**Background**

Office workers who share desks want the screen off the worktop, at their own height and distance. A furniture supplier needs a monitor arm that clamps to the desk edge, carries one flat screen and stays where it is put. The desks may not be drilled. The maker die-casts and presses office hardware and assembles it by hand at benches. It has no heat treatment of its own.

**Goals**

- Carry screens of 2 to 8 kg, with the centre of mass up to 20 mm in front of the mounting face. The user sets the arm to the screen's weight with a hand tool and can read the setting.
- The screen stays at any height when let go, and a hand force of no more than 30 N moves it.
- The screen's centre rises to at least 380 mm above the desk, with at least 220 mm of height adjustment.
- The screen's back reaches at least 480 mm from the post.
- The screen turns 80 degrees to each side, tilts 30 degrees down and 60 degrees up, and turns between landscape and portrait. It keeps its tilt as the height changes.
- One person can hang or remove an 8 kg screen without driving screws while holding it.
- Cables run along the arm and can be laid in with their plugs on.

**Constraints**

- Screen mounting: VESA MIS-D, 75 and 100 mm square, M4.
- Desk tops 10 to 45 mm thick. The foot covers no more than 110 mm along the desk edge and 100 mm in from it.
- Mass without the screen: 3 kg at most.
- Someone leaning on the screen with 100 N must not break the arm.
- Dry indoor use, ten years, about 20,000 height changes.
- 100,000 arms a year, at a factory cost of no more than 25 euros.

## Design

## What the screen does to the arm

1. **Load cases.** 8 kg weighs 78.5 N. With the arm out straight, the screen's back is 551 mm from the post and its centre of mass 571 mm. The post carries 78.5 × 0.571 = 45 N m, or about 50 with the arm's own weight. Leaning with 100 N raises this to about 107 N m. A hand may use only 30 N, so the weight has to be balanced.

2. **Two links on a short post.** A tall pole with a sliding clamp is simpler, but the user would lift all 78.5 N at each change. I use a lower link that only swings and an upper link that lifts. A level lower link on a tall post needs 181 + 190 = 371 mm of structure to reach the elbow. A link that slopes up covers the same rise and reach in about 287 mm along its axis, so it saves mass.

3. **A parallelogram for the lift.** The upper link is 250 mm between pivots and moves from 21 degrees down to 32 up: 250 × (sin 21 + sin 32) = 222 mm of stroke. A single bar would tip the screen by 53 degrees on the way. A steel brace 16.5 mm below the main pivots keeps the front knuckle upright. The close spacing keeps the arm slim, but puts 78.5 × 119 / (16.5 × cos 32) = 670 N in the brace at the top of the stroke.

## Balancing 2 kg and 8 kg with one spring

4. **Coil spring, not gas strut.** Either needs an adjuster for a fourfold range of weight. A strut is a sealed unit to buy in; a coil spring is wire, and the cost aim decides for it. It is 23 mm across, of 4.2 mm chrome-silicon wire with 25 active coils, and has a rate of 19 N/mm. It lies inside the cast housing, in an acetal liner that stops it buckling.

5. **Lever.** Two steel links run from a pin on the elbow knuckle to a guide on the spring's axis. With the arm level, their line passes 20.7 mm below the main pivot. At the heaviest setting the spring is pressed 60.4 mm: 1150 N × 20.7 mm = 24 N m. The screen needs 78.5 × 0.25 = 19.6 N m and the arm itself about 1.8. At the bottom the lever is 15.2 mm, and 1275 N gives 19.4 N m against 18.3 plus about 1.7 for the arm. At 28 degrees down the lever would be only 12.4 mm and the spring 2.6 N m short, so the lower stop stands at 21.

6. **Brake.** That leaves up to about 2.6 N m to hold. Three disc springs press two fibre washers at the front pivot and hold about 2.5 N m; friction in the pins adds between 0.7 and 3.3.

7. **Setting.** An M6 screw pulls the nut through 39 mm. It hangs on a thrust ball bearing, so a 4 mm key turns it under load. A strip on the nut moves under a marked window. At its shortest the spring is 122 mm long, against 27 × 4.2 = 113 mm solid.

## Staying on the desk

8. **Foot.** The base is 98 mm wide and reaches 80 mm in from the desk edge. It tips most easily with the arm swung out behind the desk, about the pad's rear edge, 29 mm from the screw's line: 78.5 × 552 / 29 = 1490 N of clamping, plus a little for the arm. A desk over 31 mm thick meets the jaw, so its edge lies only 26 mm from that line: 78.5 × 555 / 26 = 1680 N. An M10 screw at 4.5 N m gives about 4.5 / (0.2 × 0.010) = 2250 N.

9. **Clamp in 8 mm S355 steel.** The leg bends under 2250 N × 38 mm = 86 N m, which is about 240 MPa across the bolt holes, where 33 × 8 mm is left. Someone leaning on the screen behind the desk raises this to 3600 N, or on a thick desk to 4000 N × 38 mm = 152 N m. A 6 mm leg would bend open at 105 N m. Cast aluminium, with 160 MPa yield, would need over 13 mm just to reach yield. The bend radius equals the thickness, which calls for a cold-forming grade.

## Swinging without droop

10. **Spigots in acetal sleeves.** At post and elbow a 21.9 mm spigot turns in a slit sleeve whose flange carries the weight. A set screw in the spigot's groove prevents lifting off and gives drag. The lower spigot is C45 steel: at its 20 mm groove, leaning gives 107 N m / 785 mm³ = 136 MPa, too near the casting's yield. The elbow's spigot sees about 71 N m, or 104 MPa in its hollow section, so it is cast in one with the knuckle.

11. **Upper stop.** The housing's rear foot beds in a 4 mm radius at the root of the elbow's neck. A sharp corner there would concentrate the stress of the stop.

## Hanging the screen alone

12. **Plate, hub and tongue.** The steel plate is screwed to the screen on the desk. Its nylon hub then slides down over a tongue on the arm and latches. The hub turns on a shoulder rivet for portrait.

13. **Tilt.** The centre of mass is 57 mm from the tilt axis: 78.5 × 0.057 = 4.5 N m. Two disc springs and two friction washers hold about 5.5 N m.

## How each family is made

- **Base, collar, lower link, housing, knuckles, swivel block, tilt bracket:** die-cast A380, which keeps the mass down. At 100,000 a year the dies pay. The shapes need draft and cored thick places; only holes, fits and bearing faces are machined.
- **Bracket, jaw, brace, plates, connecting links, adjusting nut, pointer:** pressed steel, one thickness each, with no heat treatment. The holes for M6 screws in the 8 mm bracket and jaw are drilled.
- **Base and link spigots, main pin, guide pin:** turned from bar.
- **Clamp screw and nut, adjusting screw, headed pins, rivet:** cold headed, so upsets stay short.
- **Spring guide:** sintered and filled with oil.
- **Covers, caps, window, trough, sleeves, hub, tab, lugs, knob:** moulded. The liner is extruded and sawn and the pad cut from sheet. A spring maker coils the spring, stress-relieves it in an oven and presets it.
- **Bought:** fasteners, bushes, disc springs, friction washers, thrust bearing and the hardened crank pin.

## Order of assembly

1. Stick the pad to the base; screw on the base spigot and bracket.
2. Fit clamp screw and pressure plate to the jaw, bolt the jaw to the bracket, snap on the cover.
3. Press the link spigot into the lower link. Lock the collar on the base spigot; add sleeve, lower link, set screw, upper sleeve and link cover.
4. Bush the elbow knuckle; press on the connecting links with the guide between them. Add the slack spring, liner and nut, lower the housing over them and press in the main pin.
5. Run the adjusting screw in through its bearing, winding up the spring, and fit its clip.
6. Pin on the front knuckle with its brake, then the brace. Add window, caps, trough, swivel block and tilt bracket.
7. Plug the upper arm into the lower link and tighten its set screw.
8. Rivet the hub to the plate, add tab and lugs, screw the plate to the screen and slide it on.

## Check against the brief

- **Stays at any height, 2 to 8 kg:** to be tested. It depends on the brake; the spring alone doesn't do it.
- **30 N hand force:** missed. At 8 kg the lowest point takes (2.5 + 0.6 + 3.3) N m / 0.233 m = 27 N; with the stop at 28 degrees down it would be (2.5 + 2.6 + 3.3) N m / 0.221 m = 38 N. But mid-height takes up to (2.5 + 2.6 + 3.3) / 0.25 = 34 N, so brake and 8 kg setting must still be eased by trial; the model doesn't have the eased values. At 4 kg I expect up to about 30 N. Drawing 8 kg forward from the folded pose also takes more than 30 N. The brake must keep at least 1.5 N m: 10 degrees down, the lightest setting gives 8.8 N m against 6.6 for a 2 kg screen and the arm, and the pins hold only 0.7 of the difference. Will the buyer accept more than 30 N in the folded pose?
- **Height and stroke:** height met, 433 mm against 380. The stroke is 222 mm against 220, and half a degree at one cast stop costs 2 mm: to be measured on the first castings. The upper stop must move up a degree to cover both stops.
- **Reach:** met, 551 mm level and 513 mm at the top, against 480.
- **Movements:** met. 91 degrees to each side (80 asked), 45 down (30), 90 up (60), free rotation; the brace keeps the tilt.
- **Tilt holding:** to be tested, 5.5 against 4.5 N m.
- **Readable setting, hanging alone, cables laid in from the side:** met. The strip passes seven marks; the hub latches without a screw; covers and trough snap on over cables already laid, plugs and all.
- **VESA 75 and 100:** met, the 5.5 mm slots take M4 at both spacings.
- **Desk and foot:** met, without drilling. The clamp closes fully and opens to 51 mm, for 10 to 45; the foot covers 98 by 80 mm, for 110 by 100.
- **Mass:** not shown. About 2.8 kg against 3 is close, and a thicker clamp leg adds 0.1: the pieces must be summed and the first arm weighed.
- **Leaning with 100 N:** to be tested. With the arm swung out behind the desk the clamp leg yields at its skin but doesn't bend open: across the bolt holes it bears 33 × 8² / 4 × 355 N/mm² = 187 N m, against 4000 N × 38 mm = 152. But collar, lower link and elbow knuckle may yield in spots; their stresses must be worked out, with the notch at the elbow spigot's groove. The clamp needs over 2300 N with the arm to the side and up to 4000 N with it behind the desk, more than the knob gives, so the base's far edge may lift. Holding it takes 4000 × 0.2 × 0.010 = 8 N m, so the knob needs a socket for a key.
- **Ten years:** to be tested. The spring reaches 1.35 × 8 × 1275 × 18.8 / (π × 4.2³) = 1110 MPa. It is of chrome-silicon wire and preset for that, but frequent full strokes would tire it: its fatigue must be worked out for 20,000 strokes between about 800 and 1110 MPa. Paint, zinc and oil suit dry indoor use.
- **25 euros:** not costed; pieces and bench time must be priced before release. The coil spring, pressings and cast-in elbow spigot serve it.

Weak spots, still open:

- Across the jaw's bolt holes the clamp leg is 33 mm wide. When someone leans on the screen behind a thick desk its skin reaches about 430 MPa, above yield. The section stays under its plastic moment, 187 against 152 N m. Above about 9.8 N m on the knob it bends open. The bracket needs 10 mm steel: 4000 × 39 / (33 × 10² / 6) = 284 MPa.
- The upper stop has no buffer. A bare arm set for 8 kg and let go from the bottom strikes it with about 15 J and can hit someone on the way, so the instructions and a line printed on the housing, which isn't in the model yet, must say to raise the arm before taking the screen off. The stop also needs a rubber buffer, and the lift a catch that holds it while the screen is off.
- Play in the bushes lets the brace and front knuckle rock by about 2.5 and 1.5 mm at their far ends; they need closer fits.
- Pressing the arm onto its lower stop may overload the edge of the elbow's sleeve. Its pressure must be worked out, and the sleeve lengthened if acetal can't bear it.
- Link cover, rear cap and trough come off with a firm pull; if a tug on the cables does it too, their catches must be deepened.

design.py (build123d, millimetres) builds the pieces and their assembly, and ends with product, the parts list, where each made piece names the folder of its shop programs. Its other words: bodies: what moves as one, the first standing still; joins: how the copies of a body hold; joints: a tree, each at 0 in the pose drawn; stops: copies that meet at the end of a range; loops: pins that close a linkage; couples: gears, screws, belts and cables; springs: their two ends; order: each copy with the way it comes from, and how far; show: about six seconds of the product at work; stands: false if it is held, hung or bolted down; mounted: what a wall, door or bench holds; limbs: a latch, tab or flap that bends as part of its piece; carries: the load of its use; yearly: how many are made in a year; spec: the ratings, loads, sizes and flows of such a product. Part 1 of 2:

FILE: design.py
"""Spring-balanced monitor arm with a desk clamp, for screens of 2 to 8 kg. Heights of base and clamp are from the desk top."""
from itertools import pairwise
from math import asin, cos, degrees, radians, sin, sqrt, tan

from build123d import *


DRAFT, WALL = 1.5, 1.8  # degrees on castings; wall of the covers
PRESS, SLIP, PLAY = 0.05, 0.05, 0.1
DOWEL_GRIP = 0.02  # of an undersize dowel reamer
TAP_DRILL = {3: 2.5, 4: 3.3, 5: 4.2, 6: 5, 8: 6.8, 10: 8.5}

link_turn, arm_turn, arm_rise, desk_t = -138, 61, 10, 25
arm_low, arm_high = -21, 32

# Base and clamp
base_w, base_l, base_h, base_rear, base_wall = 98, 80, 19, -21, 3
pad_t, notch_w, notch_top = 2, 17, 16
base_top, base_mid = pad_t + base_h, pad_t + base_h / 2
pad_w, pad_l, rib_t, stud_roof = 81, 76, 2.5, 7
rib_columns, rib_rows = (14.5, 26.5, 43), (-18.5, -2, 14.5, 32, 47.5, 56.5)
bracket_bolts = [(-11.5, 11), (11.5, 11), (0, 32)]
bolt_depths = 7.6, 9.1  # tapped and drilled
bolt_sink = 2  # the heads lie this deep in the bracket, so that 12 mm screws reach well into the base
steel_t, bracket_w, bracket_top, bracket_back, bracket_front, bracket_foot = 8, 45, 9.5, -32, 45, -95
steel_r, pilot_d = 8, 8  # inside bend radius; the die's pilot hole
catch_l, catch_h, catch_levels = 10, 0.9, (-22, -82)  # lugs that hold the cover
jaw_bolt_x, jaw_levels = 13, (-41, -69)
jaw_w, jaw_top, jaw_foot, jaw_front, clamp_y = 43, -31, -70, 28, 10
clamp_nut_d, clamp_nut_flange, clamp_nut_head = 14, 19, 4
clamp_l, clamp_thread, clamp_hex, clamp_head, tip_d, tip_l = 71, 66, 16, 6, 7, 3.3  # M10
dish_l, dish_w, dish_t, dish_h, dish_floor = 48, 36, 3, 4, (24, 14)
knob_r, knob_h, knob_wall, knob_dome = 30, 14, 2.5, 110
cover_w, cover_top, cover_foot, cover_lip, cover_face = 50, 7, -100, -22, -40
gutter_w, gutter_floor, hook_top, hook_foot, hook_root, hook_tip = 29, -34.3, -13, -70, -13.3, 10.5
key_x, key_y, key_d = 19.5, -35.5, 3.7

# Post and swivels
post_d, collar_h, lock_level, drag_drop = 35, 48, 7, 17
socket_d, spigot_d, spigot_l, spigot_fillet, stud_l = 25, 22, 30, 1, 19
groove_w, groove_d, stud_groove_d, set_screw_l = 6.6, 20, 22, 6
stud_circle, stud_depths, spigot_seat, spigot_grip = 6.5, (11, 13), 21.5, 0.04
socket_stock, socket_draft = 0.5, 1.1  # of the cored sockets
sleeve_flange_d, sleeve_flange_t, sleeve_slit = 33, 1.5, 1.5
sleeve_l = spigot_l - sleeve_flange_t

# Lower link: x runs toward the elbow, z = 0 is the shoulder of its spigot
link_d, link_reach, link_h, link_slope, link_axis_z = 34, 190, 181, 31, 33
link_tail, link_bend, link_rim, channel_end = -37, 19, 3, 156
channel_r, channel_z, rib_from, rib_to, rib_count = 10.5, -1, 17, 143, 6
boss_d, boss_top, catch_x, upstand_top, upstand_from, upstand_to = 32.5, 25.5, -10, 9.5, -24, 150
outlet_w, socket_depth, socket_slant = 20.6, 43.5, 42
hook_w, hook_y, hook_barb, hook_drop = 3.4, 7.5, 0.6, 1.1
link_straight = link_reach / cos(radians(link_slope)) - link_bend * tan(radians(45 - link_slope / 2))
bend_z = link_axis_z + link_straight * sin(radians(link_slope)) + link_bend * cos(radians(link_slope))
slope = Pos(0, 0, link_axis_z) * Rot(0, -link_slope, 0)
channel_stop = Plane((channel_end, 0, 140), z_dir=(-1, 0, tan(radians(DRAFT))))  # upright for the die

# Upper link: x runs along it from the rear pivot
arm_l, arm_r, arm_belly, brace_drop = 250, 18, -10.5, 16.5
knuckle_w, knuckle_flange, pivot_ahead, pivot_h, eye_r = 16, 4, 12, 38.5, 9
cap_joint, cap_end, cap_wall, cap_skirt, cap_sweep, plug_d = 18, -45, 1.4, -12.5, 6, 15
cap_notch_r, cap_notch_top = 9, -5.5
gauge_x, gauge_l, gauge_w, gauge_t, gauge_slot, gauge_seat, gauge_ticks = 42.5, 46, 9, 1.3, 6.8, 17, 7
tail_end, tail_wall, tail_belly, pivot_belly, barb_x = -21, 5, -7.5, -8.7, -14
neck_r, stop_flat = 4, 2  # the root of the elbow's neck, and the flat of the upper stop behind it
neck_centre = (tail_end + stop_flat, tail_belly + neck_r)  # with the arm on that stop
main_d, main_l, main_flange, main_eye, eye_drop, main_grip = 12, 30, 18, 10, 3, 0.04  # rear pivot
pivot_d, pin_d, bush_l, bush_flange, fork_gap, seat_y = 8, 6, 5, 1, 18.1, 12
pin_flange, brake_d, pivot_bush_l = 12, 18, 8
fork_pockets = ((0, 24, 18.4), (arm_l + 5, 38, fork_gap))  # middle, length and gap of the milled fork faces
fork_depth = main_eye + 0.8
bore_r, spring_z, groove_top, pointer_groove, stop_rib = 13.05, 1, 15.2, 8.2, 2.2
liner_d, liner_t, liner_from, liner_to, liner_mitre, track_h, track_w, track_t = 26, 1, 22, 183, 55, 13.9, 5.6, 1.1
crank, nose_r, rod_l, rod_w, rod_t, rod_gap = (11.5, -15.5), 6.5, 40, 10, 3, 10.1  # connecting links
guide_back, guide_seat, guide_flange, guide_spigot, guide_hood = -9, 9.5, 3, 6, 17
trunnion_d, trunnion_hole = 12, 7.8  # the hole lets it rock 10 degrees each way round the screw
spring_d, spring_wire, spring_coils, spring_free = 23, 4.2, 25, 189
nut_t, nut_foot, nut_front, nut_travel, nut_set = 8, 8.5, 225, 39, 14.5  # set for a screen of 4 kg with a little to spare
screw_d, screw_hole, screw_thread, screw_head_d, screw_head_h, screw_key = 6, 6.6, 55, 10, 5, 4
bearing_d, bearing_t, stop_groove, stop_t, screw_tip = 12, 4.5, 4, 0.7, 2.5
screw_stop = nut_front + nut_t - tail_end + bearing_t  # from under the head to the clip that ends the nut's travel
screw_l = screw_stop + screw_tip
pointer_l, pointer_w, pointer_t, pointer_z, pointer_eye, pointer_leg = 172, 5, 0.5, 13, 8.5, 7.5
brace_w, brace_t, brace_r, brace_ear, brace_foot, web_from, web_to = 21.5, 1.5, 1.2, 5, -7.5, 21, arm_l - 12
brace_head = 8, 0.9  # across and high: flat, to swing inside the rear cap's skirt
skirt_gap = brace_w + 2 * brace_head[1] + 0.7
trough_from, trough_to, trough_top, trough_foot = 82, 212, -3.5, -21
clip_l, clip_y, clip_ramp, web_edge = 6, 7, 0.7, 7.5
clip_spots, clip_seat = (trough_from + 3.5, trough_to - 3.5), brace_foot + brace_t + PLAY

# Head
swivel_x, swivel_d, swivel_top, swivel_h, swivel_gap, block_top = 35, 24, 3.5, 18, 2, 16
tilt_x, tilt_z, tilt_r, tilt_down, tilt_up, swivel_stop = 27, 1.5, 13, 45, 90, 91.5
tongue_w, tongue_t, tongue_r, tongue_foot, hub_rise, latch_y = 40, 4, 24, -19, 4, 13.5
frame_w, frame_top, frame_h, frame_flank, window_w, window_foot = 26, 18, 7, 3.7, 18.4, -11
cheek_y, cheek_r, cheek_round = 17.5, 12.5, 1.8
core_depth, lead_in = knuckle_w / 2 - 1.5, 1.4
swivel_pin_l, swivel_pocket, thrust_t, eye_core = 26.5, 4.5, 1, 5
tilt_reach = frame_h + block_top - tilt_z
tilt_hole, tilt_bolt_l, tilt_head, tilt_nut = 8.1, 30, (14, 4.4), (13, 4)  # M8; head and nut: across and high
hub_d, hub_flange_d, hub_floor, rail_x, rail_from, rail_to = 56, 65, 2.5, 17, -17, 13
tab_w, tab_t, tab_foot, tab_root, thumb_from, thumb_to = 20, 3, -25, -11, 25, 36.5
tab_screws = [(-5, -20), (5, -20)]
plate_t, plate_d, leg_w, slot_w, vesa, emboss_d, emboss_h = 2, 89, 17, 5.5, (75, 100), 54, 3.5
lug_angle, lug_half, lug_in, lug_out, lug_screw_r, lug_top = 33, 14, 28.5, 41.5, 36.8, 12
lug_gap, standoff_d, standoff_h, hub_washer_t = 0.4, 4.2, 8, 1
rivet_d, rivet_head, tenon_d, tenon_head = 8, (11, 1.3), 5, (7.5, 1.5)  # heads: across and high
hub_z = plate_t + emboss_h  # heights over the monitor's back
rim_z, tab_z = hub_z + hub_floor + 1, hub_z + 7
tongue_z = tab_z + tab_t + 0.2
slot_top = tongue_z + tongue_t + 0.2
lug_places = [Rot(0, 0, a - 90) for a in (-lug_angle, lug_angle)]

# Disc springs in series: bore, outside, thickness, fitted height of each, and how many
brake_discs = 6.2, 12.5, 0.7, 0.76, 3  # pressed 0.72 in all: 700 N, of which 190 close the fork; 2.5 N m on the lift
swivel_discs = 8.2, 16, 0.9, 1.03, 3  # pressed 0.66 in all: 860 N
tilt_discs = 8.2, 18, 1, 1.15, 2  # pressed 0.7 in all: 1400 N, of which 350 close the fork; 5.5 N m on the tilt
hub_discs = 8.2, 16, 0.6, 0.75, 2  # pressed 0.6 in all: 380 N
brake_stack, swivel_stack, tilt_stack, hub_stack = (h * count for *_, h, count in (brake_discs, swivel_discs, tilt_discs, hub_discs))
tilt_seat = cheek_y - tilt_head[1] - tilt_stack  # the floors of the cheeks' pockets: the bolt's head and tip lie flush
nut_seat = tilt_bolt_l - tilt_seat - tilt_stack - tilt_nut[1]
rivet_shoulder = hub_floor + hub_washer_t + hub_stack
swivel_recess = swivel_h + block_top - swivel_pocket + thrust_t - swivel_pin_l + swivel_stack

CUT, COMMON, UP = Mode.SUBTRACT, Mode.INTERSECT, (Align.CENTER, Align.CENTER, Align.MIN)
FLIP, ALONG_X, TO_LEFT, TO_RIGHT = Rot(180, 0, 0), Rot(0, 90, 0), Rot(-90, 0, 0), Rot(90, 0, 0)
SIDES = (TO_LEFT, TO_RIGHT)


def lean(depth, draft=DRAFT):
    return depth * tan(radians(draft))


def polar(r, angle):
    return r * cos(radians(angle)), r * sin(radians(angle))


def swung(point, angle):
    """A side-view point turned up about the pivot."""
    return tuple(Vector(point).rotate(Axis.Z, angle))[:2]


def boss(d, h, draft=DRAFT, mode=Mode.ADD):
    """A drafted round boss or core that stands on the current locations."""
    Cone(d / 2, d / 2 - lean(h, draft), h, align=UP, mode=mode)


def block(l, w, h, r=0, draft=DRAFT, mode=Mode.ADD, top_r=0):
    """A drafted pad or pocket that stands on the current locations."""
    with BuildPart() as p:
        for z, less in ((0, 0), (h, lean(h, draft))):
            with BuildSketch(Plane.XY.offset(z)):
                RectangleRounded(l - 2 * less, w - 2 * less, r - less) if r else Rectangle(l - 2 * less, w - 2 * less)
        loft(ruled=True)
        if top_r:
            fillet(p.edges().group_by(Axis.Z)[-1], top_r)
    add(p.part, mode=mode)


def turned(*profile):
    """A profile of (r, z) points revolved about z."""
    with BuildPart() as p:
        with BuildSketch(Plane.XZ):
            Polygon(*profile, align=None)
        revolve(axis=Axis.Z)
    return p.part


def cheek(side_view, width):
    """A side view extruded both ways, with draft from the parting at y = 0."""
    with BuildPart() as p:
        with BuildSketch():
            add(side_view)
        extrude(amount=width / 2, taper=2)
        mirror(about=Plane.XY)
    return TO_RIGHT * p.part


def cheek_faces(x, z):
    """Both cheeks of a knuckle at a side-view point, looking in."""
    return [Pos(x, 0, z) * side * Pos(0, 0, knuckle_w / 2) * FLIP for side in SIDES]


def vault(r, z, depth, x0, x1):
    """A round-topped channel along x, centred at height z, with walls and ends drafted toward its open foot."""
    with BuildPart() as p:
        with BuildSketch(Plane.YZ.offset(x0 - 5)):
            with BuildLine():
                top = CenterArc((0, z), r, DRAFT, 180 - 2 * DRAFT)
                Polyline(top @ 1, (-r - lean(depth), z - depth), (r + lean(depth), z - depth), top @ 0)
            make_face()
        extrude(amount=x1 - x0 + 10)
        split(bisect_by=Plane((x0, 0, z), z_dir=(1, 0, -lean(1))))
        split(bisect_by=Plane((x1, 0, z), z_dir=(-1, 0, -lean(1))))
    return p.part


def spigot(machined):
    """The elbow's cored, grooved spigot under a shoulder at z = 0; as cast it carries stock."""
    r, root, groove = (spigot_d - PLAY) / 2, groove_d / 2, -sleeve_flange_t - drag_drop
    if machined:
        outside = [(r + spigot_fillet + 1, 0.5), (r + spigot_fillet + 1, 0), (r, 0), (r, groove + groove_w / 2), (root, groove + groove_w / 2), (root, groove - groove_w / 2),
                   (r, groove - groove_w / 2), (r, -spigot_l)]
    else:
        outside = [(16.35, 0), (16.3, -0.3), (r + 0.8, -0.7), (r + 0.3, -spigot_l)]
    with BuildPart() as p:
        add(turned((5.5, 0.5 if machined else 0), *outside, (6.4, -spigot_l)))
        if machined:
            fillet([e for e in p.edges().filter_by(GeomType.CIRCLE).filter_by_position(Axis.Z, -0.1, 0.1) if abs(e.radius - r) < 0.01], spigot_fillet)
    return p.part


def socket_bore(d, depth, machined):
    """A reamed socket below z = 0 with its drill point, or the core that leaves stock for it."""
    r = (d - socket_stock * (not machined)) / 2
    floor = r - lean(depth, socket_draft) * (not machined)
    return turned((0, 0), (r, 0), (floor, -depth), (0, -depth - 0.6 * floor))


# ---- Base and clamp
stud_spots = [polar(stud_circle, a) for a in (90, 210, 330)]


def make_base(machined=True):
    middle = base_rear + base_l / 2
    with BuildPart() as p:
        with BuildSketch(Plane.XZ.offset(-base_rear)), Locations((0, base_mid)):
            SlotOverall(base_w, base_h)
        extrude(amount=-base_l)
        with BuildSketch(Plane.YZ), Locations((middle, base_mid)):
            ends = [(base_l / 2 - lean(abs(z)), z) for z in (-base_h / 2, 0, base_h / 2)]
            Polygon(*ends, *[(-y, -z) for y, z in ends], align=None)
        extrude(amount=base_w, both=True, mode=COMMON)
        fillet([e for e in p.edges() if e.bounding_box().size.Y < 1 and e.length < base_w - 1], 1.2)
        with BuildPart(mode=CUT):  # cells between the ribs; the one under the spigot is double, with a thick roof
            for x0, x1 in pairwise((-rib_columns[0], *rib_columns)):
                for y0, y1 in pairwise(rib_rows[:1] + rib_rows[2:] if x0 < 0 else rib_rows):
                    with Locations([(x, (y0 + y1) / 2, pad_t) for x in {(x0 + x1) / 2, -(x0 + x1) / 2}]):
                        block(x1 - x0 - rib_t, y1 - y0 - rib_t, base_h - (stud_roof if x0 < 0 and y0 < 0 else base_wall), 2.5, 2.6, top_r=1.2)
        with Locations([Pos(x, y, base_top - 2) * FLIP for x, y in bracket_bolts]):
            boss(12, base_h - 2, 2.6)
        with Locations((0, (bracket_front + bracket_back) / 2, pad_t)):
            block(cover_w, bracket_front - bracket_back + 2, bracket_top - pad_t, 2, 3, CUT)
        with BuildSketch(Plane.XZ.offset(-base_rear - 2 * base_wall)) as notch:
            with Locations((0, notch_top / 2)):
                Trapezoid(notch_w + 1, notch_top, 87)
            fillet(notch.vertices().group_by(Axis.Y)[-1], 3)
        extrude(amount=3 * base_wall, mode=CUT)
        if machined:
            with Locations([(x, y, base_top) for x, y in stud_spots]):
                Hole(3.3, stud_roof + 1)
        with Locations([Pos(x, y, bracket_top) * FLIP for x, y in bracket_bolts]):
            add(tapped(6, *bolt_depths) if machined else turned((0, 0), (2.3, 0), (1.85, -8), (0, -8)), mode=CUT)
    return p.part


def tapped(d, thread, depth):
    """A blind tapped hole below z = 0, with its drill point."""
    r = TAP_DRILL[d] / 2
    return turned((0, 0), (d / 2, 0), (d / 2, -thread), (r, -thread), (r, -depth), (0, -depth - 0.6 * r))


def make_pad():
    """A self-adhesive U round the bracket."""
    with BuildPart() as p:
        with BuildSketch() as plan:
            with Locations((0, base_rear + base_l / 2)):
                Rectangle(pad_w, pad_l)
            with Locations((0, bracket_front + 1.5)):
                Rectangle(cover_w, base_l, align=(Align.CENTER, Align.MAX), mode=CUT)
            fillet(plan.vertices(), 3)
        extrude(amount=pad_t)
    return p.part


def grooved_pin(d, length, groove_level, root_d):
    """A chamfered pin on z = 0 with a set screw's groove."""
    r, low, high = d / 2, groove_level - groove_w / 2, groove_level + groove_w / 2
    return turned((0, 0), (r - 0.5, 0), (r, 0.5), (r, low), (root_d / 2, low), (root_d / 2, high), (r, high), (r, length - 0.5), (r - 0.5, length), (0, length))


def make_base_spigot():
    with BuildPart() as p:
        add(grooved_pin(socket_d - SLIP, stud_l, lock_level, stud_groove_d))
        with Locations([Pos(x, y) * FLIP for x, y in stud_spots]):
            add(tapped(6, *stud_depths), mode=CUT)
    return p.part


def angle_steel(width, back, level, front, end):
    """A bent L: its outer corner at y = back, z = level, legs to y = front and z = end, all four tips rounded."""
    way = 1 if end > level else -1
    with BuildPart() as p:
        with BuildSketch(Plane.YZ) as side:
            inner = (back + steel_t, level + way * steel_t)
            Polygon((back, level), (front, level), (front, inner[1]), inner, (inner[0], end), (back, end), align=None)
            fillet(side.vertices().sort_by_distance(inner)[0], steel_r)
            fillet(side.vertices().sort_by_distance((back, level))[0], steel_r + steel_t)
        extrude(amount=width / 2, both=True)
        fillet(p.edges().filter_by(Axis.Z).group_by(Axis.Y)[-1] + p.edges().filter_by(Axis.Y).group_by(Axis.Z)[-1 if way > 0 else 0], 6)
    return p.part


def make_bracket():
    with BuildPart() as p:
        add(angle_steel(bracket_w, bracket_back, bracket_top, bracket_front, bracket_foot))
        with BuildSketch(Plane.XZ.offset(-bracket_back)):
            with Locations([(0, z) for z in catch_levels]):
                Rectangle(bracket_w + 2 * catch_h, catch_l)
        extrude(amount=-steel_t)
        with Locations([Pos(x, bracket_back, z) * TO_RIGHT for x in (-jaw_bolt_x, jaw_bolt_x) for z in jaw_levels]):
            Hole(3, steel_t)
        with Locations([Pos(x, y, bracket_top - steel_t) * FLIP for x, y in bracket_bolts]):
            CounterSinkHole(3.3, 6.75 + bolt_sink, steel_t, 90)
        with Locations((0, 0, bracket_top)):
            Hole(pilot_d / 2, steel_t)
    return p.part


def make_jaw():
    with BuildPart() as p:
        add(angle_steel(jaw_w, bracket_back + steel_t, jaw_foot, jaw_front, jaw_top))
        with Locations([Pos(x, bracket_back + 2 * steel_t, jaw_levels[0]) * TO_LEFT for x in (-jaw_bolt_x, jaw_bolt_x)]):
            CounterSinkHole(3.3, 6.75, steel_t, 90)
        with Locations((0, clamp_y, jaw_foot + steel_t)):
            Hole(clamp_nut_d / 2, steel_t)
    return p.part


def make_clamp_nut():
    """A flanged M10 nut with a knurled shank; z = 0 is under the flange, which takes the clamping force."""
    shank, flange = clamp_nut_d / 2 + PRESS, clamp_nut_flange / 2
    return turned((5, -steel_t), (shank, -steel_t), (shank, 0), (flange, 0), (flange, clamp_nut_head), (5, clamp_nut_head))


def make_clamp_screw():
    with BuildPart() as p:
        add(turned((0, -clamp_l), (4.5, -clamp_l), (4.5, -clamp_thread), (5, -clamp_thread), (5, 0), (tip_d / 2, 0), (tip_d / 2, tip_l), (0, tip_l)))
        with BuildSketch(Plane.XY.offset(-clamp_l)):
            RegularPolygon(clamp_hex / 2, 6, major_radius=False)
        extrude(amount=-clamp_head)
        with Locations((0, 0, tip_l)):
            add(tapped(4, 8.5, 10), mode=CUT)
    return p.part


def knob_lobes():
    with BuildSketch() as lobes:
        Polygon(*[polar(r, a + b) for a in (0, 120, 240) for r, b in ((knob_r + 1, -14), (knob_r + 1, 14), (16, 60))], align=None)
        fillet(lobes.vertices(), 5)
    return lobes.sketch


def knob_body(wall=0):
    """The knob's outside, or what lies a wall further in."""
    foot = -clamp_l - clamp_head - knob_wall
    with BuildPart() as p:
        with BuildSketch(Plane.XY.offset(foot + knob_h)):
            add(knob_lobes())
            if wall:
                offset(amount=-wall)
        extrude(amount=-knob_h - 1, taper=DRAFT)
        with Locations((0, 0, foot + knob_dome)):
            Sphere(knob_dome - wall, rotation=(90, 0, 0), mode=COMMON)
    return p.part


def make_knob():
    with BuildPart() as p:
        add(knob_body())
        fillet(p.faces().filter_by(GeomType.SPHERE).edges(), 2)
        with BuildPart(mode=CUT):
            add(knob_body(knob_wall))
            with Locations((0, 0, -clamp_l - clamp_head - 0.5)):
                boss(23, clamp_head + knob_wall + 0.5, mode=CUT)
                boss(15, clamp_head + clamp_l - clamp_thread + 0.5, mode=CUT)
                with PolarLocations(19, 3):
                    block(18, 1.8, clamp_head + 2.5, draft=1, mode=CUT)
        add(make_clamp_screw(), mode=CUT)
    return p.part


def make_pressure_plate():
    """z = 0 is the underside of the dish."""
    with BuildPart() as p:
        with BuildSketch(Plane.XY.offset(dish_h)):
            SlotOverall(dish_l, dish_w)
        extrude(amount=dish_t)
        for level, mode in ((dish_h, Mode.ADD), (dish_h + dish_t, CUT)):
            with Locations(Pos(0, 0, level) * FLIP):
                block(*[size + 2 * dish_h for size in dish_floor], dish_h, 6 + dish_h, 45, mode)
        Hole(tip_d / 2 + 0.15)
    return p.part

def cover_body(wall=0):
    """The clamp cover's outside, or what lies a wall further in."""
    tall, middle = cover_top - cover_foot, (cover_top + cover_foot) / 2
    with BuildPart() as p:
        with BuildSketch(Plane.XZ.offset(-cover_lip)) as face:
            with Locations((0, middle)):
                Rectangle(cover_w - 2 * wall, tall - 2 * wall)
            fillet(face.vertices().group_by(Axis.Y)[0], 8 - wall)
            fillet(face.vertices().group_by(Axis.Y)[-1], 4 - wall)
        extrude(amount=cover_lip - cover_face - wall, taper=1)
        fillet(p.edges().group_by(Axis.Y)[0], 2.6 - wall)
        with Locations(Pos(0, cover_face, middle) * TO_LEFT):
            block(gutter_w + 2 * wall, 2 * tall, gutter_floor - cover_face + wall, draft=8, mode=CUT)
    return p.part

def make_clamp_cover():
    with BuildPart() as p:
        add(cover_body())
        add(cover_body(2), mode=CUT)
        with Locations(Pos(0, cover_lip, cover_top) * TO_RIGHT):  # open over the bracket's bend
            block(bracket_w + 1.3, 10, cover_lip - bracket_back + 0.3, mode=CUT)
        with Locations((0, gutter_floor, hook_foot)):  # window behind the cable hook
            Box(-2 * hook_root, 5, hook_top - hook_foot, align=UP, mode=CUT)
        with BuildSketch(Plane.XY.offset(hook_foot)):
            with BuildLine():
                outer = ThreePointArc((hook_root - 3.2, cover_face - 2), (-3, cover_face - 5), (hook_tip, cover_face - 3))
                inner = ThreePointArc((hook_root + 0.2, cover_face - 1.2), (-3, cover_face - 3), (hook_tip, cover_face - 1))
                Line(outer @ 1, inner @ 1)
                Polyline(outer @ 0, (hook_root - 3.4, cover_face + 1), (hook_root - 1, gutter_floor), (hook_root, gutter_floor), inner @ 0)
            make_face()
        extrude(amount=hook_top - hook_foot)
        with Locations([(0, bracket_back + steel_t / 2 - 0.1, z) for z in catch_levels]):  # snap windows
            Box(cover_w + 2, steel_t + 0.4, catch_l + 0.8, mode=CUT)
        with Locations([Pos(0, cover_lip, z) * TO_RIGHT for z in catch_levels]):  # their lead-ins
            block(cover_w - 2.2, catch_l + 2.4, 1.5, draft=35, mode=CUT)
        with Locations([(x, key_y, cover_top) for x in (-key_x, key_x)]):  # holes for hex keys
            Hole(key_d / 2, 3)
    return p.part


# ---- Post and lower link
def make_collar(machined=True):
    with BuildPart() as p:
        boss(post_d + 0.6, collar_h, 0.7)
        fillet(p.edges().group_by(Axis.Z)[-1], 0.8)
        if machined:
            Hole(socket_d / 2)
            with Locations([Pos(0, -post_d / 2, z) * TO_RIGHT for z in (lock_level, collar_h - drag_drop)]):
                Hole(3, 8)
        else:
            with Locations(Pos(), Pos(0, 0, collar_h) * FLIP):
                boss(socket_d - socket_stock, collar_h / 2, socket_draft, CUT)
    return p.part


def sleeve_bore(machined):
    with BuildPart() as p, Locations(Pos(0, 0, sleeve_flange_t) * FLIP):
        Cylinder(spigot_d / 2, spigot_l, align=UP) if machined else boss(spigot_d - 0.1, spigot_l, 0.55)
        boss(spigot_d + 2 * spigot_fillet, spigot_fillet + 0.5, 45)
    return p.part


def make_sleeve(machined=True):
    """Slit, so that it springs to its socket. z = 0 is the underside of the flange; the set screw passes through the hole at +x and keeps it from turning."""
    with BuildPart() as p:
        Cylinder(sleeve_flange_d / 2, sleeve_flange_t, align=UP)
        for side in (-1, 1):  # drafted from the parting at x = 0
            split(bisect_by=Plane((0, 0, 0), z_dir=(side * lean(1, 0.55), 0, 1)))
        add(turned((0, -sleeve_l), (socket_d / 2 - 0.5, -sleeve_l), (socket_d / 2, 1 - sleeve_l), (socket_d / 2, sleeve_flange_t), (0, sleeve_flange_t)))
        add(sleeve_bore(machined), mode=CUT)
        with Locations(Pos(socket_d / 2, 0, -drag_drop) * ALONG_X):
            Hole(groove_w / 2, 5)
        with Locations(Pos(-sleeve_flange_d / 2, 0, -sleeve_l / 2) * ALONG_X):
            block(2 * spigot_l, sleeve_slit, 7, mode=CUT)
    return p.part


def make_link_spigot():
    """Steel, since it carries the whole arm; z = 0 is its tip, and its knurled upper end is pressed into the lower link."""
    r, top = (spigot_d + spigot_grip) / 2, spigot_l + spigot_seat
    with BuildPart() as p:
        add(grooved_pin(spigot_d - PLAY, spigot_l + 1, sleeve_l - drag_drop, groove_d))
        add(turned((0, spigot_l), ((spigot_d - PLAY) / 2, spigot_l), (r, spigot_l + 0.5), (r, top - 0.5), (r - 0.5, top), (0, top)))
    return p.part


def elbow_core():
    """The core of the sleeve's socket, carried on down into the bend."""
    with BuildPart() as p:
        with Locations(Pos(link_reach, 0, link_h) * FLIP):
            boss(socket_d - socket_stock, socket_depth + link_d / 2, socket_draft)
        split(bisect_by=Plane(Pos(link_reach, 0, link_h - socket_depth) * Rot(0, -socket_slant, 0)))
    return p.part


def make_lower_link(machined=True):
    r = link_d / 2
    channel = FLIP * vault(channel_r, -channel_z, r, link_tail - 2, link_straight)
    with BuildPart() as pockets:  # cable channel with cross and diagonal ribs, open at the tail
        add(slope * channel)
        split(bisect_by=channel_stop)
        with BuildPart(mode=CUT):  # the spigot's boss, which rises to the deck behind the hooks
            boss(boss_d, 2 * boss_top)
            with Locations(Pos(catch_x + post_d / 2, 0, boss_top + post_d) * FLIP):
                block(post_d + 2 * lean(post_d), 2 * post_d, post_d, mode=CUT)
        for i in range(rib_count):
            x = rib_from + (2 * i + 1) * channel_r - 1
            with Locations(Pos(x, 0, link_axis_z + lean(x, link_slope) - 24) * Rot(0, 0, 45 if i % 2 else -45)):
                block(38, 5.2, 55, draft=2.2, mode=CUT)
        with Locations((rib_to, 0, link_axis_z + lean(rib_to, link_slope) - 20)):
            block(4, post_d, 45, draft=1, mode=CUT)
    with BuildPart() as deck:  # the cover's seat
        with Locations(slope * Pos(link_straight / 2 + link_tail, 0, link_rim)):
            Box(2 * link_straight, 2 * post_d, post_d, align=UP)
        split(bisect_by=channel_stop)
    with BuildPart() as upstands:  # the channel's walls go on up inside the cover: they deepen the beam and centre the cover
        with BuildSketch(Plane.XZ):
            Polygon((upstand_from, link_rim), (upstand_to, link_rim), (upstand_to - 30, upstand_top), (upstand_from + 18, upstand_top), align=None)
        extrude(amount=r, both=True)
        Cylinder(r - WALL - 0.2, 2 * link_straight, rotation=(0, 90, 0), mode=COMMON)
        add(channel, mode=CUT)
    with BuildPart() as outlet:
        add(slope * FLIP * vault(outlet_w / 2, channel_r - channel_z - outlet_w / 2 - 0.5, post_d, link_straight - 37.5, link_straight + 10))
        with Locations((link_reach, 0, bend_z - 50)):
            boss(link_d + 1.4, 90, 0.7, CUT)
    with BuildPart() as p:
        with BuildSketch(Plane(slope * Pos(link_tail, 0, 0) * ALONG_X)):
            Circle(r)
        extrude(amount=link_straight - link_tail)
        with BuildSketch(Plane.XY.offset(bend_z)), Locations((link_reach, 0)):
            Circle(r)
        revolve(axis=Axis((link_reach - link_bend, 0, bend_z), (0, 1, 0)), revolution_arc=90 - link_slope)
        with Locations((link_reach, 0, bend_z)):
            boss(link_d, link_h - bend_z, 0.7)
        with BuildPart():
            with Locations(Pos(0, 0, 45) * FLIP):
                boss(link_d - 0.2, 45, 0.7)
            split(bisect_by=Plane(slope), keep=Keep.BOTTOM)
        add([pockets.part, deck.part, outlet.part, elbow_core()], mode=CUT)
        add(slope * upstands.part)
        add(FLIP * socket_bore(spigot_d, spigot_seat + 0.5, machined), mode=CUT)
        boss(15, boss_top + 3, 2, CUT)
        if machined:
            add(Pos(link_reach, 0, link_h) * socket_bore(socket_d, spigot_l, machined), mode=CUT)
            with Locations(Pos(link_reach + r, 0, link_h - drag_drop) * ALONG_X):
                Hole(3, 8)
    return p.part


def hook_spots():
    """Along the slope: the upright rib faces that the cover's hooks snap under."""
    low = catch_x - lean(link_axis_z + lean(catch_x, link_slope) + link_rim - boss_top)
    return [(x + link_rim * sin(radians(link_slope))) / cos(radians(link_slope)) for x in (low, rib_to + 2 - lean(25, 1))]


def cable_arch():
    """The cables' way out through the cover's end: open to its lower edge, so that the cover goes on over them."""
    with BuildPart() as p:
        with Locations((link_tail, 0, -link_d / 2)):
            block(12, outlet_w, link_d, draft=1)
        with BuildPart(mode=COMMON):
            Cylinder(link_d / 2 - WALL, link_straight, rotation=(0, 90, 0))
            Box(link_straight, link_d, link_d, align=(Align.CENTER, Align.CENTER, Align.MAX))
    return p.part


def make_link_cover():
    r, end = link_d / 2, link_tail - 3.6
    with BuildPart() as p:
        with Locations(Pos(end, 0, 0) * ALONG_X):
            Cylinder(r, 260, align=UP)
        split(bisect_by=Plane((end + 0.5, 0, 0), z_dir=(1, 0, -lean(1, 1))))
        fillet(p.edges().sort_by(Axis.X)[0], 1.5)
        with BuildPart(mode=CUT):
            with Locations(Pos(end, 0, 0) * ALONG_X):
                Cylinder(r - WALL, 260, align=UP)
            with Locations((0, 0, link_rim + PLAY - post_d / 2)):
                Box(500, 2 * post_d, post_d)
            split(bisect_by=Plane((link_tail - 0.2, 0, 0), z_dir=(1, 0, -lean(1, 1))))
        split(bisect_by=Plane(slope.inverse() * Pos(-0.2, 0, 0) * channel_stop.location))
        add(cable_arch(), mode=CUT)
        with BuildPart():  # hooks at both sides of the cables' way
            with BuildSketch(Plane.XZ), Locations([(x, link_rim) for x in hook_spots()]):
                Polygon((-hook_barb, PLAY), (0.08, PLAY), (-hook_barb, -hook_drop), (0.4, -4.5), (1.4, -4.5), (1.7, 13), (-hook_barb - 0.2, 13), align=None)
            extrude(amount=r, both=True)
            with Locations([Pos(0, y, r) * FLIP for y in (-hook_y, hook_y)]):
                block(2 * link_straight, hook_w, link_d, draft=0.7, mode=COMMON)
            Cylinder(r - WALL / 2, 2 * link_straight, rotation=(0, 90, 0), mode=COMMON)
    return p.part


# ---- Upper link
elbow_seats = (((0, 0), main_d + 2), ((0, -brace_drop), pin_d + 2), (crank, pin_d + 2))


def knuckle_fork():
    """The slot for the screw; behind the nose it goes on down as a core."""
    floor, roof = knuckle_flange + 2 - pivot_h, crank[1] + nose_r
    with BuildPart() as p:
        with BuildSketch(Plane.XZ):
            Polygon((-35, 12), (-35, -20), (-25.8, -20), (-25.4, floor), (0, floor), (0.3, -25), (3.4, -21), (3.8, roof), (crank[0] + 0.5, roof), (25, roof - 7.5), (25, 12), align=None)
        extrude(amount=knuckle_w, both=True)
        with BuildPart(mode=COMMON):
            for x, length, width in ((0, 80, screw_d + 1.6), (-30, 26, screw_head_d)):  # wider where the screw's head dips in
                with Locations(Pos(x, 0, 12) * FLIP):
                    block(length, width, 50, draft=1.3)
    return p.part


def rod_recess():
    """Room for a connecting link to swing at the side of the knuckle's nose."""
    with BuildPart() as p:
        with BuildSketch(Plane.XZ.offset(rod_gap / 2 - 0.25)):
            with BuildLine():
                heel = CenterArc(crank, rod_w / 2 + 0.3, 152, 73)
                Polyline(heel @ 1, heel @ 1 + (heel % 1) * 25, heel @ 0 - (heel % 0) * 25, heel @ 0)
            make_face()
        extrude(amount=knuckle_w / 2, dir=(0, -1, 0), taper=-3)
        mirror(about=Plane.XZ)
    return p.part


def make_elbow_knuckle(machined=True):
    r, foot = link_d / 2, knuckle_flange - pivot_h
    stop = swung((tail_end - 0.4, tail_belly), arm_high)
    with BuildSketch() as side:
        with BuildLine():
            eye = CenterArc((0, -eye_drop), main_eye + eye_drop, 22, 168)
            nose = CenterArc(crank, nose_r, -60, 72)
            throat = TangentArc((3.5, foot - 1), nose @ 0, tangent=(0, 1))
            neck = CenterArc(swung(neck_centre, arm_high), neck_r, arm_high - 90, 77)
            Line(nose @ 1, eye @ 0)
            Line(eye @ 1, neck @ 1)
            Polyline(neck @ 0, stop, (-r - pivot_ahead - 1, stop[1]), (-r - pivot_ahead - 1, foot - 1), throat @ 0)
        make_face()
    with BuildPart() as p:
        add(cheek(side.sketch, knuckle_w))
        with BuildSketch(Plane.XY.offset(-pivot_h)), Locations((-pivot_ahead, 0)):
            Rectangle(post_d, post_d, align=(Align.MAX, Align.CENTER))
            Circle(r - 0.1, mode=CUT)
        extrude(amount=pivot_h, mode=CUT)
        with Locations((-pivot_ahead, 0, -pivot_h)):
            add(turned((0, 0), (r, 0), (r, knuckle_flange - 0.3), (0, knuckle_flange + 0.6)))
            add(spigot(machined))
            boss(11, 1.5, 2, CUT)
        add([knuckle_fork(), rod_recess()], mode=CUT)
        if machined:
            for spot, d in elbow_seats:
                with Locations(Pos(spot[0], 0, spot[1]) * TO_RIGHT):
                    Hole(d / 2)
        else:
            with Locations(cheek_faces(*crank)):
                boss(pin_d + 1.6, knuckle_w / 2, 3, CUT)
    return p.part


def make_housing(machined=True):
    tail_r, stock = arm_r - cap_wall - 0.1, 0 if machined else 0.4
    with BuildPart() as p:
        with Locations(ALONG_X):
            add(turned((0, tail_end - 1), (tail_r - lean(40, 0.5), tail_end - 1), (tail_r, cap_joint), (arm_r, cap_joint + 0.2), (arm_r, arm_l + arm_r), (0, arm_l + arm_r)))
        with BuildSketch(Plane.XZ):
            with BuildLine():
                nose = ThreePointArc((arm_l + sqrt(17**2 - arm_belly**2), arm_belly), (arm_l + 17, 0), (arm_l + 5, 16.2))
                Polyline(nose @ 1, (arm_l - 3, arm_r + 1), (tail_end - stock, arm_r + 1), (tail_end - 2.5 * stock, 0), (tail_end - 2 * stock, tail_belly),
                         (-13, tail_belly), (-8, pivot_belly), (cap_joint + 0.2, pivot_belly), (cap_joint + 0.4, arm_belly), nose @ 0)
            make_face()
        extrude(amount=arm_r + 1, both=True, mode=COMMON)
        for r, x0, x1 in ((bore_r, cap_joint + 3, liner_to + 0.5), (bore_r - 0.8, liner_to - 5, liner_to + 10), (bore_r, liner_to + 0.5 + stop_rib, arm_l - 10)):
            add(vault(r, spring_z, 15, x0, x1), mode=CUT)  # spring cavity, with a rib that ends the liner and stops the nut
        add(vault(fork_gap / 2 - 0.9, 5, 17, tail_end + tail_wall, cap_joint + 4), mode=CUT)
        add(vault(fork_gap / 2 - 0.9, 6.5, 19, arm_l - 12, arm_l + arm_r + 1), mode=CUT)
        with Locations((arm_l + 3, 0, arm_belly)):  # room for the brace's eye
            block(34, skirt_gap, pivot_belly - arm_belly, 1, mode=CUT)
        for x0, x1 in ((tail_end + tail_wall, -9), (9, cap_joint + 4)):
            add(vault(10.5, 2.5, 15, x0, x1), mode=CUT)
        with BuildSketch(Plane.XZ), Locations(neck_centre):  # the rear wall's foot is rounded to bed in the elbow's neck
            Rectangle(neck_r, neck_r, align=(Align.MIN, Align.MAX))
            Circle(neck_r, mode=CUT)
        extrude(amount=fork_gap / 2, both=True, mode=CUT)
        with Locations(Pos(arm_l + 15 - lean(11), 0, arm_r + 2) * FLIP):
            block(30, fork_gap + 0.3, arm_r + 2, mode=CUT)
        with Locations(((cap_joint + arm_l - 9) / 2, 0, spring_z + bore_r - 2)):  # the pointer's groove
            block(arm_l - cap_joint - 16, pointer_groove, groove_top - spring_z - bore_r + 2, 1, mode=CUT)
        with Locations((gauge_x, 0, groove_top - 1)):
            block(gauge_l - 4, gauge_slot, gauge_seat - groove_top + 2, 1, 0, CUT)
        with Locations((gauge_x, 0, gauge_seat)):
            block(gauge_l, gauge_w, 2, 3, 0, CUT)
        with Locations((barb_x, 0, tail_r - 1.1)):  # catch for the cap
            Box(4, 2 * arm_r, 2, align=UP, mode=CUT)
        with Locations([Pos(arm_l, 0, 0) * side * Pos(0, 0, seat_y) for side in SIDES]):
            Cylinder(plug_d / 2, arm_r, align=UP, mode=CUT)
        if machined:
            for x, length, gap in fork_pockets:
                with Locations(Pos(x, 0, fork_depth) * FLIP):
                    block(length, gap, 25, 4.5, 0, CUT)
            for x, d in ((0, main_d - main_grip), (arm_l, pivot_d)):
                with Locations(Pos(x, 0, 0) * TO_RIGHT):
                    Hole(d / 2)
            with Locations(Pos(tail_end, 0, spring_z) * ALONG_X):
                Hole(screw_hole / 2, tail_wall + 1)
    return p.part


def cap_side():
    """The cap's side view: its skirt hangs over the brace's eye, and sweeps up to the housing's edge."""
    mouth, knee = cap_joint - PLAY, cap_joint - cap_sweep
    with BuildSketch(Plane.XZ) as side:
        Polygon((cap_end, cap_skirt + lean(knee - cap_end, 0.55)), (knee, cap_skirt), (mouth, arm_belly), (mouth, arm_r + 1), (cap_end, arm_r + 1), align=None)
    return side.sketch


def skirt_relief():
    """Room for the brace's screw heads, which swing up into the skirt."""
    with BuildPart() as p, Locations(Pos(cap_joint, 0, cap_skirt) * Rot(0, -90, 0)):
        block(10, skirt_gap + 0.4, cap_joint - tail_end, draft=0.55)
    return p.part


def make_rear_cap():
    mouth, taper = cap_joint - PLAY, lean(cap_joint - cap_end, 0.55)
    with BuildPart() as p:
        with Locations(ALONG_X):
            add(turned((0, cap_end), (arm_r - taper, cap_end), (arm_r, mouth), (0, mouth)))
        fillet(p.edges().sort_by(Axis.X)[0], 2)
        with BuildPart(mode=CUT) as room:
            with Locations(ALONG_X):
                add(turned((0, cap_end + WALL), (arm_r - cap_wall - taper, cap_end + WALL), (arm_r - cap_wall, mouth), (0, mouth)))
            fillet(room.edges().sort_by(Axis.X)[0], 0.8)
            with BuildSketch(Plane.XZ), Locations((barb_x, arm_r - cap_wall)):  # barb, ramped to pull off by hand
                Polygon((-2.3, 1), (-2.3, -0.1), (-1, -1.05), (-0.6, -1.05), (1.9, -0.25), (1.9, 1), align=None)
            extrude(amount=3, both=True, mode=CUT)
        add(skirt_relief(), mode=CUT)
        extrude(cap_side(), arm_r + 1, both=True, mode=COMMON)
        with Locations(Pos(cap_end, 0, cap_notch_top - cap_notch_r) * ALONG_X):
            Hole(cap_notch_r, WALL + 1)
    return p.part


def make_gauge_window():
    with BuildPart() as p:
        block(gauge_l - 0.2, gauge_w - 0.2, gauge_t, 2.9, 3)
        with Locations(FLIP):
            block(gauge_l - 4.3, gauge_slot - 0.3, 0.8, 1)
        with Locations((0, 0, gauge_t - 0.3)), GridLocations(nut_travel / (gauge_ticks - 1), 0, gauge_ticks, 1):
            Box(1, 4, 1, align=UP, mode=CUT)
    return p.part


def make_pivot_cap():
    """A soft plug, oversize at its rim; z is the distance from the housing's middle."""
    with BuildPart() as p:
        for d, crown, mode in ((plug_d + 0.4, arm_r - 0.3, Mode.ADD), (plug_d - 2, arm_r - 1.5, CUT)):
            with BuildPart(mode=mode):
                with Locations((0, 0, seat_y)):
                    boss(d, arm_r, 2)
                Cylinder(crown, plug_d + 2, rotation=(0, 90, 0), mode=COMMON)
    return p.part


def make_brace():
    bend_top = brace_foot + brace_t + brace_r
    with BuildPart() as p:
        with BuildSketch(Plane.YZ.offset(-brace_ear)), Locations((0, brace_foot + brace_w / 2)):
            RectangleRounded(brace_w, brace_w, brace_r + brace_t)
            RectangleRounded(brace_w - 2 * brace_t, brace_w - 2 * brace_t, brace_r, mode=CUT)
        extrude(amount=arm_l + 2 * brace_ear)
        with BuildSketch(Plane.XZ):
            with Locations((arm_l / 2, 0)):
                SlotCenterToCenter(arm_l, 2 * brace_ear)
            with Locations((web_from, brace_foot)):
                Rectangle(web_to - web_from, bend_top - brace_foot, align=Align.MIN)
        extrude(amount=brace_w, both=True, mode=COMMON)
        with Locations([(x, side * (web_edge + 3), brace_foot) for x in clip_spots for side in (-1, 1)]):  # for the trough's clips
            Box(clip_l + 0.6, 6, trough_top - brace_foot + 0.5, align=UP, mode=CUT)
        with Locations([Pos(x, 0, 0) * TO_RIGHT for x in (0, arm_l)]):
            Hole(pin_d / 2)
    return p.part


def trough_side():
    with BuildSketch(Plane.XZ) as side:
        with BuildLine():
            rear = RadiusArc((trough_from, trough_top - 4), (trough_from + 15, trough_foot - 1), 30)
            front = RadiusArc((trough_to - 34, trough_foot - 1), (trough_to, trough_top - 4), -50)
            Line(rear @ 1, front @ 0)
            Polyline(front @ 1, (trough_to + 0.1, trough_top), (trough_from - 0.1, trough_top), rear @ 0)
        make_face()
    return side.sketch


def clip_cores():
    """The walls are relieved under the clips."""
    with BuildPart() as p, Locations([(x, 0, trough_foot) for x in clip_spots]):
        block(clip_l + 0.9, brace_w + 1.2, clip_seat - trough_foot)
    return p.part


def make_trough():
    r = brace_w / 2 + 0.1
    with BuildPart() as p:
        extrude(trough_side(), brace_w, both=True)
        for radius, mode in ((r + WALL, COMMON), (r, CUT)):
            add(FLIP * vault(radius, -trough_foot - r - WALL, 10, 0, arm_l), mode=mode)
        add(clip_cores(), mode=CUT)
        for x in clip_spots:  # ramped above and below, to go on and come off by hand
            with BuildSketch(Plane.YZ.offset(x)):
                Polygon((web_edge, clip_seat), (r + 1, clip_seat), (r + 1, trough_top), (clip_y + 0.7, trough_top), (clip_y, clip_seat + clip_ramp + 0.3),
                        (clip_y, clip_seat + clip_ramp), align=None)
                mirror(about=Plane.YZ)
            extrude(amount=clip_l / 2, both=True)
    return p.part


def make_connecting_link():
    with BuildPart() as p:
        with BuildSketch(), Locations((rod_l / 2, 0)):
            SlotCenterToCenter(rod_l, rod_w)
        extrude(amount=rod_t)
        with Locations((0, 0, rod_t), (rod_l, 0, rod_t)):
            Hole((pin_d - DOWEL_GRIP) / 2)
    return p.part


def guide_head():
    """The guide's section behind its flange: a blade between the links, and a hood over them that takes their side thrust."""
    with BuildSketch() as section:
        with Locations((trunnion_d / 2 + guide_flange, 0)):
            Rectangle(liner_d, rod_gap - 0.3, align=(Align.MAX, Align.CENTER))
        with Locations((-trunnion_d / 2 - 0.4, 0)):
            Rectangle(liner_d, guide_hood, align=(Align.MAX, Align.CENTER))
        Circle(liner_d / 2 - liner_t - PLAY, mode=COMMON)
        fillet(section.vertices(), 0.6)
    return section.sketch


def make_spring_guide(machined=True):
    """z runs along the spring from the links' pin, which lies on the spring's axis; +x is down."""
    with BuildPart() as p:
        with BuildSketch(Plane.XY.offset(guide_back)):
            add(guide_head())
        extrude(amount=guide_seat - guide_flange - guide_back)
        with Locations((0, 0, guide_seat - guide_flange)):
            Cylinder(liner_d / 2 - liner_t - PLAY, guide_flange, align=UP)
            Cylinder(spring_d / 2 - spring_wire - 0.3, guide_flange + guide_spigot, align=UP)
        if machined:
            Hole(screw_hole / 2)
            with Locations(TO_RIGHT):
                Hole(trunnion_d / 2)
    return p.part

def make_guide_pin():
    """Pressed into both links, it rocks in the guide; z = 0 is one end."""
    r, stub, length = (trunnion_d - SLIP) / 2, pin_d / 2 + 0.01, rod_gap + 2 * rod_t
    with BuildPart() as p:
        add(turned((0, 0), (stub - 0.3, 0), (stub, 0.3), (stub, rod_t), (r, rod_t), (r, length - rod_t), (stub, length - rod_t), (stub, length - 0.3), (stub - 0.3, length), (0, length)))
        with Locations(Pos(0, 0, length / 2) * ALONG_X):
            Hole(trunnion_hole / 2)
    return p.part

def make_main_pin():
    """One pin through both walls; the adjusting screw passes through its cross hole and so locks it. z = 0 is one end."""
    r = main_d / 2
    with BuildPart() as p:
        add(turned((0, 0), (r - 0.5, 0), (r, 0.5), (r, main_l - 0.5), (r - 0.5, main_l), (0, main_l)))
        with Locations(Pos(0, spring_z, main_l / 2) * ALONG_X):
            Hole(screw_hole / 2 + 0.2)
    return p.part


def liner_section():
    """A tube that guides the spring and its guide, with a track for the pointer on top; +x is down."""
    with BuildSketch() as section:
        Circle(liner_d / 2)
        with Locations([(-track_h, side * (track_w + track_t) / 2) for side in (-1, 1)]):
            Rectangle(track_h, track_t, align=(Align.MIN, Align.CENTER))
        Circle(liner_d / 2 - liner_t, mode=CUT)
    return section.sketch


def make_spring_liner():
    """Its rear end is mitred to clear the connecting links."""
    with BuildPart() as p:
        extrude(liner_section(), liner_to - liner_from)
        split(bisect_by=Plane(Pos(-track_h, 0, 0) * Rot(0, -liner_mitre, 0)))
    return p.part


def make_spring(length):
    with BuildPart() as p:
        Cylinder(spring_d / 2, length, align=UP)
        Hole(spring_d / 2 - spring_wire)
    return p.part


def make_adjusting_screw():
    r, root, groove_end = screw_d / 2, stop_groove / 2, -screw_stop - stop_t - 0.05
    with BuildPart() as p:
        add(turned((0, -screw_l), (r, -screw_l), (r, groove_end), (root, groove_end), (root, -screw_stop), (r, -screw_stop), (r, 0),
                   (screw_head_d / 2, 0), (screw_head_d / 2, screw_head_h), (0, screw_head_h)))
        with BuildSketch(Plane.XY.offset(screw_head_h)):
            RegularPolygon(screw_key / 2, 6, major_radius=False)
        extrude(amount=-0.75 * screw_key, mode=CUT)
    return p.part


def make_adjusting_nut():
    """z runs along the screw; the flat foot is at +x."""
    r = bore_r - 0.25
    with BuildPart() as p:
        with BuildSketch() as outline:
            Circle(r)
            Rectangle(nut_foot + 2, 2 * r, align=(Align.MIN, Align.CENTER))
            split(bisect_by=Plane.YZ.offset(nut_foot), keep=Keep.BOTTOM)
            fillet(outline.vertices().group_by(Axis.X)[-1], 3)
        extrude(amount=nut_t)
        Hole(screw_d / 2)
        with Locations((-pointer_eye, 0)):
            Hole(1.5)
    return p.part


def make_pointer():
    """The origin is on the screw's axis, at the nut's front face."""
    with BuildPart() as p:
        with BuildSketch(Plane.XZ) as side:
            top, foot = pointer_z + pointer_t, pointer_z - pointer_leg
            Polygon((0, foot), (pointer_t, foot), (pointer_t, top), (-pointer_l, top), (-pointer_l, pointer_z), (0, pointer_z), align=None)
            fillet(side.vertices().sort_by_distance((0, pointer_z))[0], pointer_t)
            fillet(side.vertices().sort_by_distance((pointer_t, top))[0], 2 * pointer_t)
        extrude(amount=pointer_w / 2, both=True)
        with Locations(Pos(0, 0, pointer_eye) * ALONG_X):
            Hole(1.6, 1)
    return p.part


def make_pivot_pin(d, length, head_d, head_h, thread, key):
    """A pin with a hex socket in its head and a tapped tip; z = 0 is under the head."""
    with BuildPart() as p:
        add(turned((0, -length), (d / 2, -length), (d / 2, 0), (head_d / 2, 0), (head_d / 2, head_h), (0, head_h)))
        with Locations(Pos(0, 0, -length) * FLIP):
            add(tapped(thread, 2 * thread + 0.5, 2 * thread + 2), mode=CUT)
        with BuildSketch(Plane.XY.offset(head_h)):
            RegularPolygon(key / 2, 6, major_radius=False)
        extrude(amount=-0.75 * key, mode=CUT)
    return p.part


friction_pin, brace_pin = (pivot_d - SLIP, 2 * seat_y - 0.5, 12, 2.5, 5, 4), (pin_d - SLIP, brace_w + 0.2, *brace_head, 4, 3)
swivel_pin = (friction_pin[0], swivel_pin_l, *friction_pin[2:])


# ---- Head
front_seats = ((0, pivot_d + 2), (-brace_drop, pin_d + 2))


def ring_core(depth):
    """Cores out the thick wall round a pin's eye, under its washer."""
    return turned((6.3, 0), (9.3, 0), (8.85, depth), (6.75, depth))


def make_front_knuckle(machined=True):
    foot = swivel_top - swivel_h
    with BuildSketch() as side:
        with BuildLine():
            eye = CenterArc((0, 0), eye_r, 90 + arm_low, 90 - arm_low)
            ear = CenterArc((0, -brace_drop), 10, 180, 160)
            horn = CenterArc((0, 0), 16, 20, 70 + arm_low)
            Line(eye @ 1, ear @ 0)
            Polyline(ear @ 1, (12, foot + 0.3), (swivel_x - 5, foot + 0.3), (swivel_x - 5, swivel_top - 0.3), (19, swivel_top - 0.3), horn @ 0)
            Line(horn @ 1, eye @ 0)
        make_face()
    with BuildPart() as p:
        add(cheek(side.sketch, knuckle_w))
        with Locations((swivel_x, 0, foot)):
            Cylinder(swivel_d / 2, swivel_h, align=UP)
        with Locations([Pos(swivel_x - 8, 0, swivel_top - 3.5) * side for side in SIDES]):  # swivel stops
            block(5, 5, swivel_d / 2 + 0.3, 1)
        with Locations((swivel_x, 0, foot)):
            boss(swivel_discs[1] + 1.5, swivel_recess, 3, CUT)
        for x, z, length, height in ((16.5, swivel_top - 8.8, 14, 12), (0.5, -8.8, 11, 3.8), (10.5, 5.5, 4.5, 5)):  # cored
            with Locations(cheek_faces(x, z)):
                block(length, height, core_depth, 1.8, 4, CUT)
        for z, d in front_seats:
            if machined:
                with Locations(Pos(0, 0, z) * TO_RIGHT):
                    Hole(d / 2)
            else:
                with Locations(cheek_faces(0, z)):
                    boss(d - 0.6, knuckle_w / 2, 3, CUT)
        with Locations(Pos(swivel_x, 0, swivel_top) * FLIP):
            add(ring_core(eye_core), mode=CUT)
            Hole(pivot_d / 2) if machined else boss(pivot_d - 0.6, swivel_h - 2, 2.5, CUT)
    return p.part


def make_swivel_block(machined=True):
    """z = 0 is the top of the front knuckle's eye."""
    r, reach = swivel_d / 2, block_top - tilt_z
    heel = Vector(tilt_x, tilt_z) + Vector(swung((reach, -10), -tilt_down))
    with BuildSketch() as side:
        with BuildLine():
            eye = CenterArc((tilt_x, tilt_z), tilt_r, -30, 120)
            Polyline(eye @ 1, (5, block_top - 1.5), (5, swivel_gap + 0.3), (r + 0.3, swivel_gap + 0.3), (r + 0.3, -7), heel - Vector(4, 0), heel, eye @ 0)
        make_face()
    with BuildPart() as p:
        with Locations((0, 0, swivel_gap)):
            Cylinder(r, block_top - swivel_gap, align=UP)
        fillet(p.edges().sort_by(Axis.Z)[-1], 2.5)
        add(cheek(side.sketch, knuckle_w))
        with Locations(Pos(0, 0, block_top) * FLIP):
            boss(13.4, swivel_pocket, 3, CUT)
            Hole(pivot_d / 2) if machined else boss(pivot_d - 0.6, block_top - swivel_gap, 2.5, CUT)
        with Locations((0, 0, swivel_gap)):
            add(ring_core(eye_core), mode=CUT)
        with Locations(cheek_faces(r + 1, block_top / 2)):  # cored
            boss(6, core_depth, 4, CUT)
        with Locations(cheek_faces(tilt_x, tilt_z)):
            add(ring_core(core_depth), mode=CUT)
            Hole(tilt_hole / 2) if machined else boss(tilt_hole - 0.6, knuckle_w / 2, 3, CUT)
    return p.part


def cheek_pockets():
    """The bolt's head and springs are sunk in the right cheek, its nut is captive in the left."""
    with BuildPart() as p:
        with Locations(Pos(cheek_y, -hub_rise, tilt_reach) * ALONG_X * FLIP):
            boss(tilt_discs[1] + 1.4, cheek_y - tilt_seat, 3.5)
        with BuildSketch(Plane.YZ.offset(-nut_seat)), Locations((-hub_rise, tilt_reach)):
            RegularPolygon(tilt_nut[0] / 2 + PLAY, 6, major_radius=False)
        extrude(amount=nut_seat - cheek_y, taper=-3.5)
    return p.part
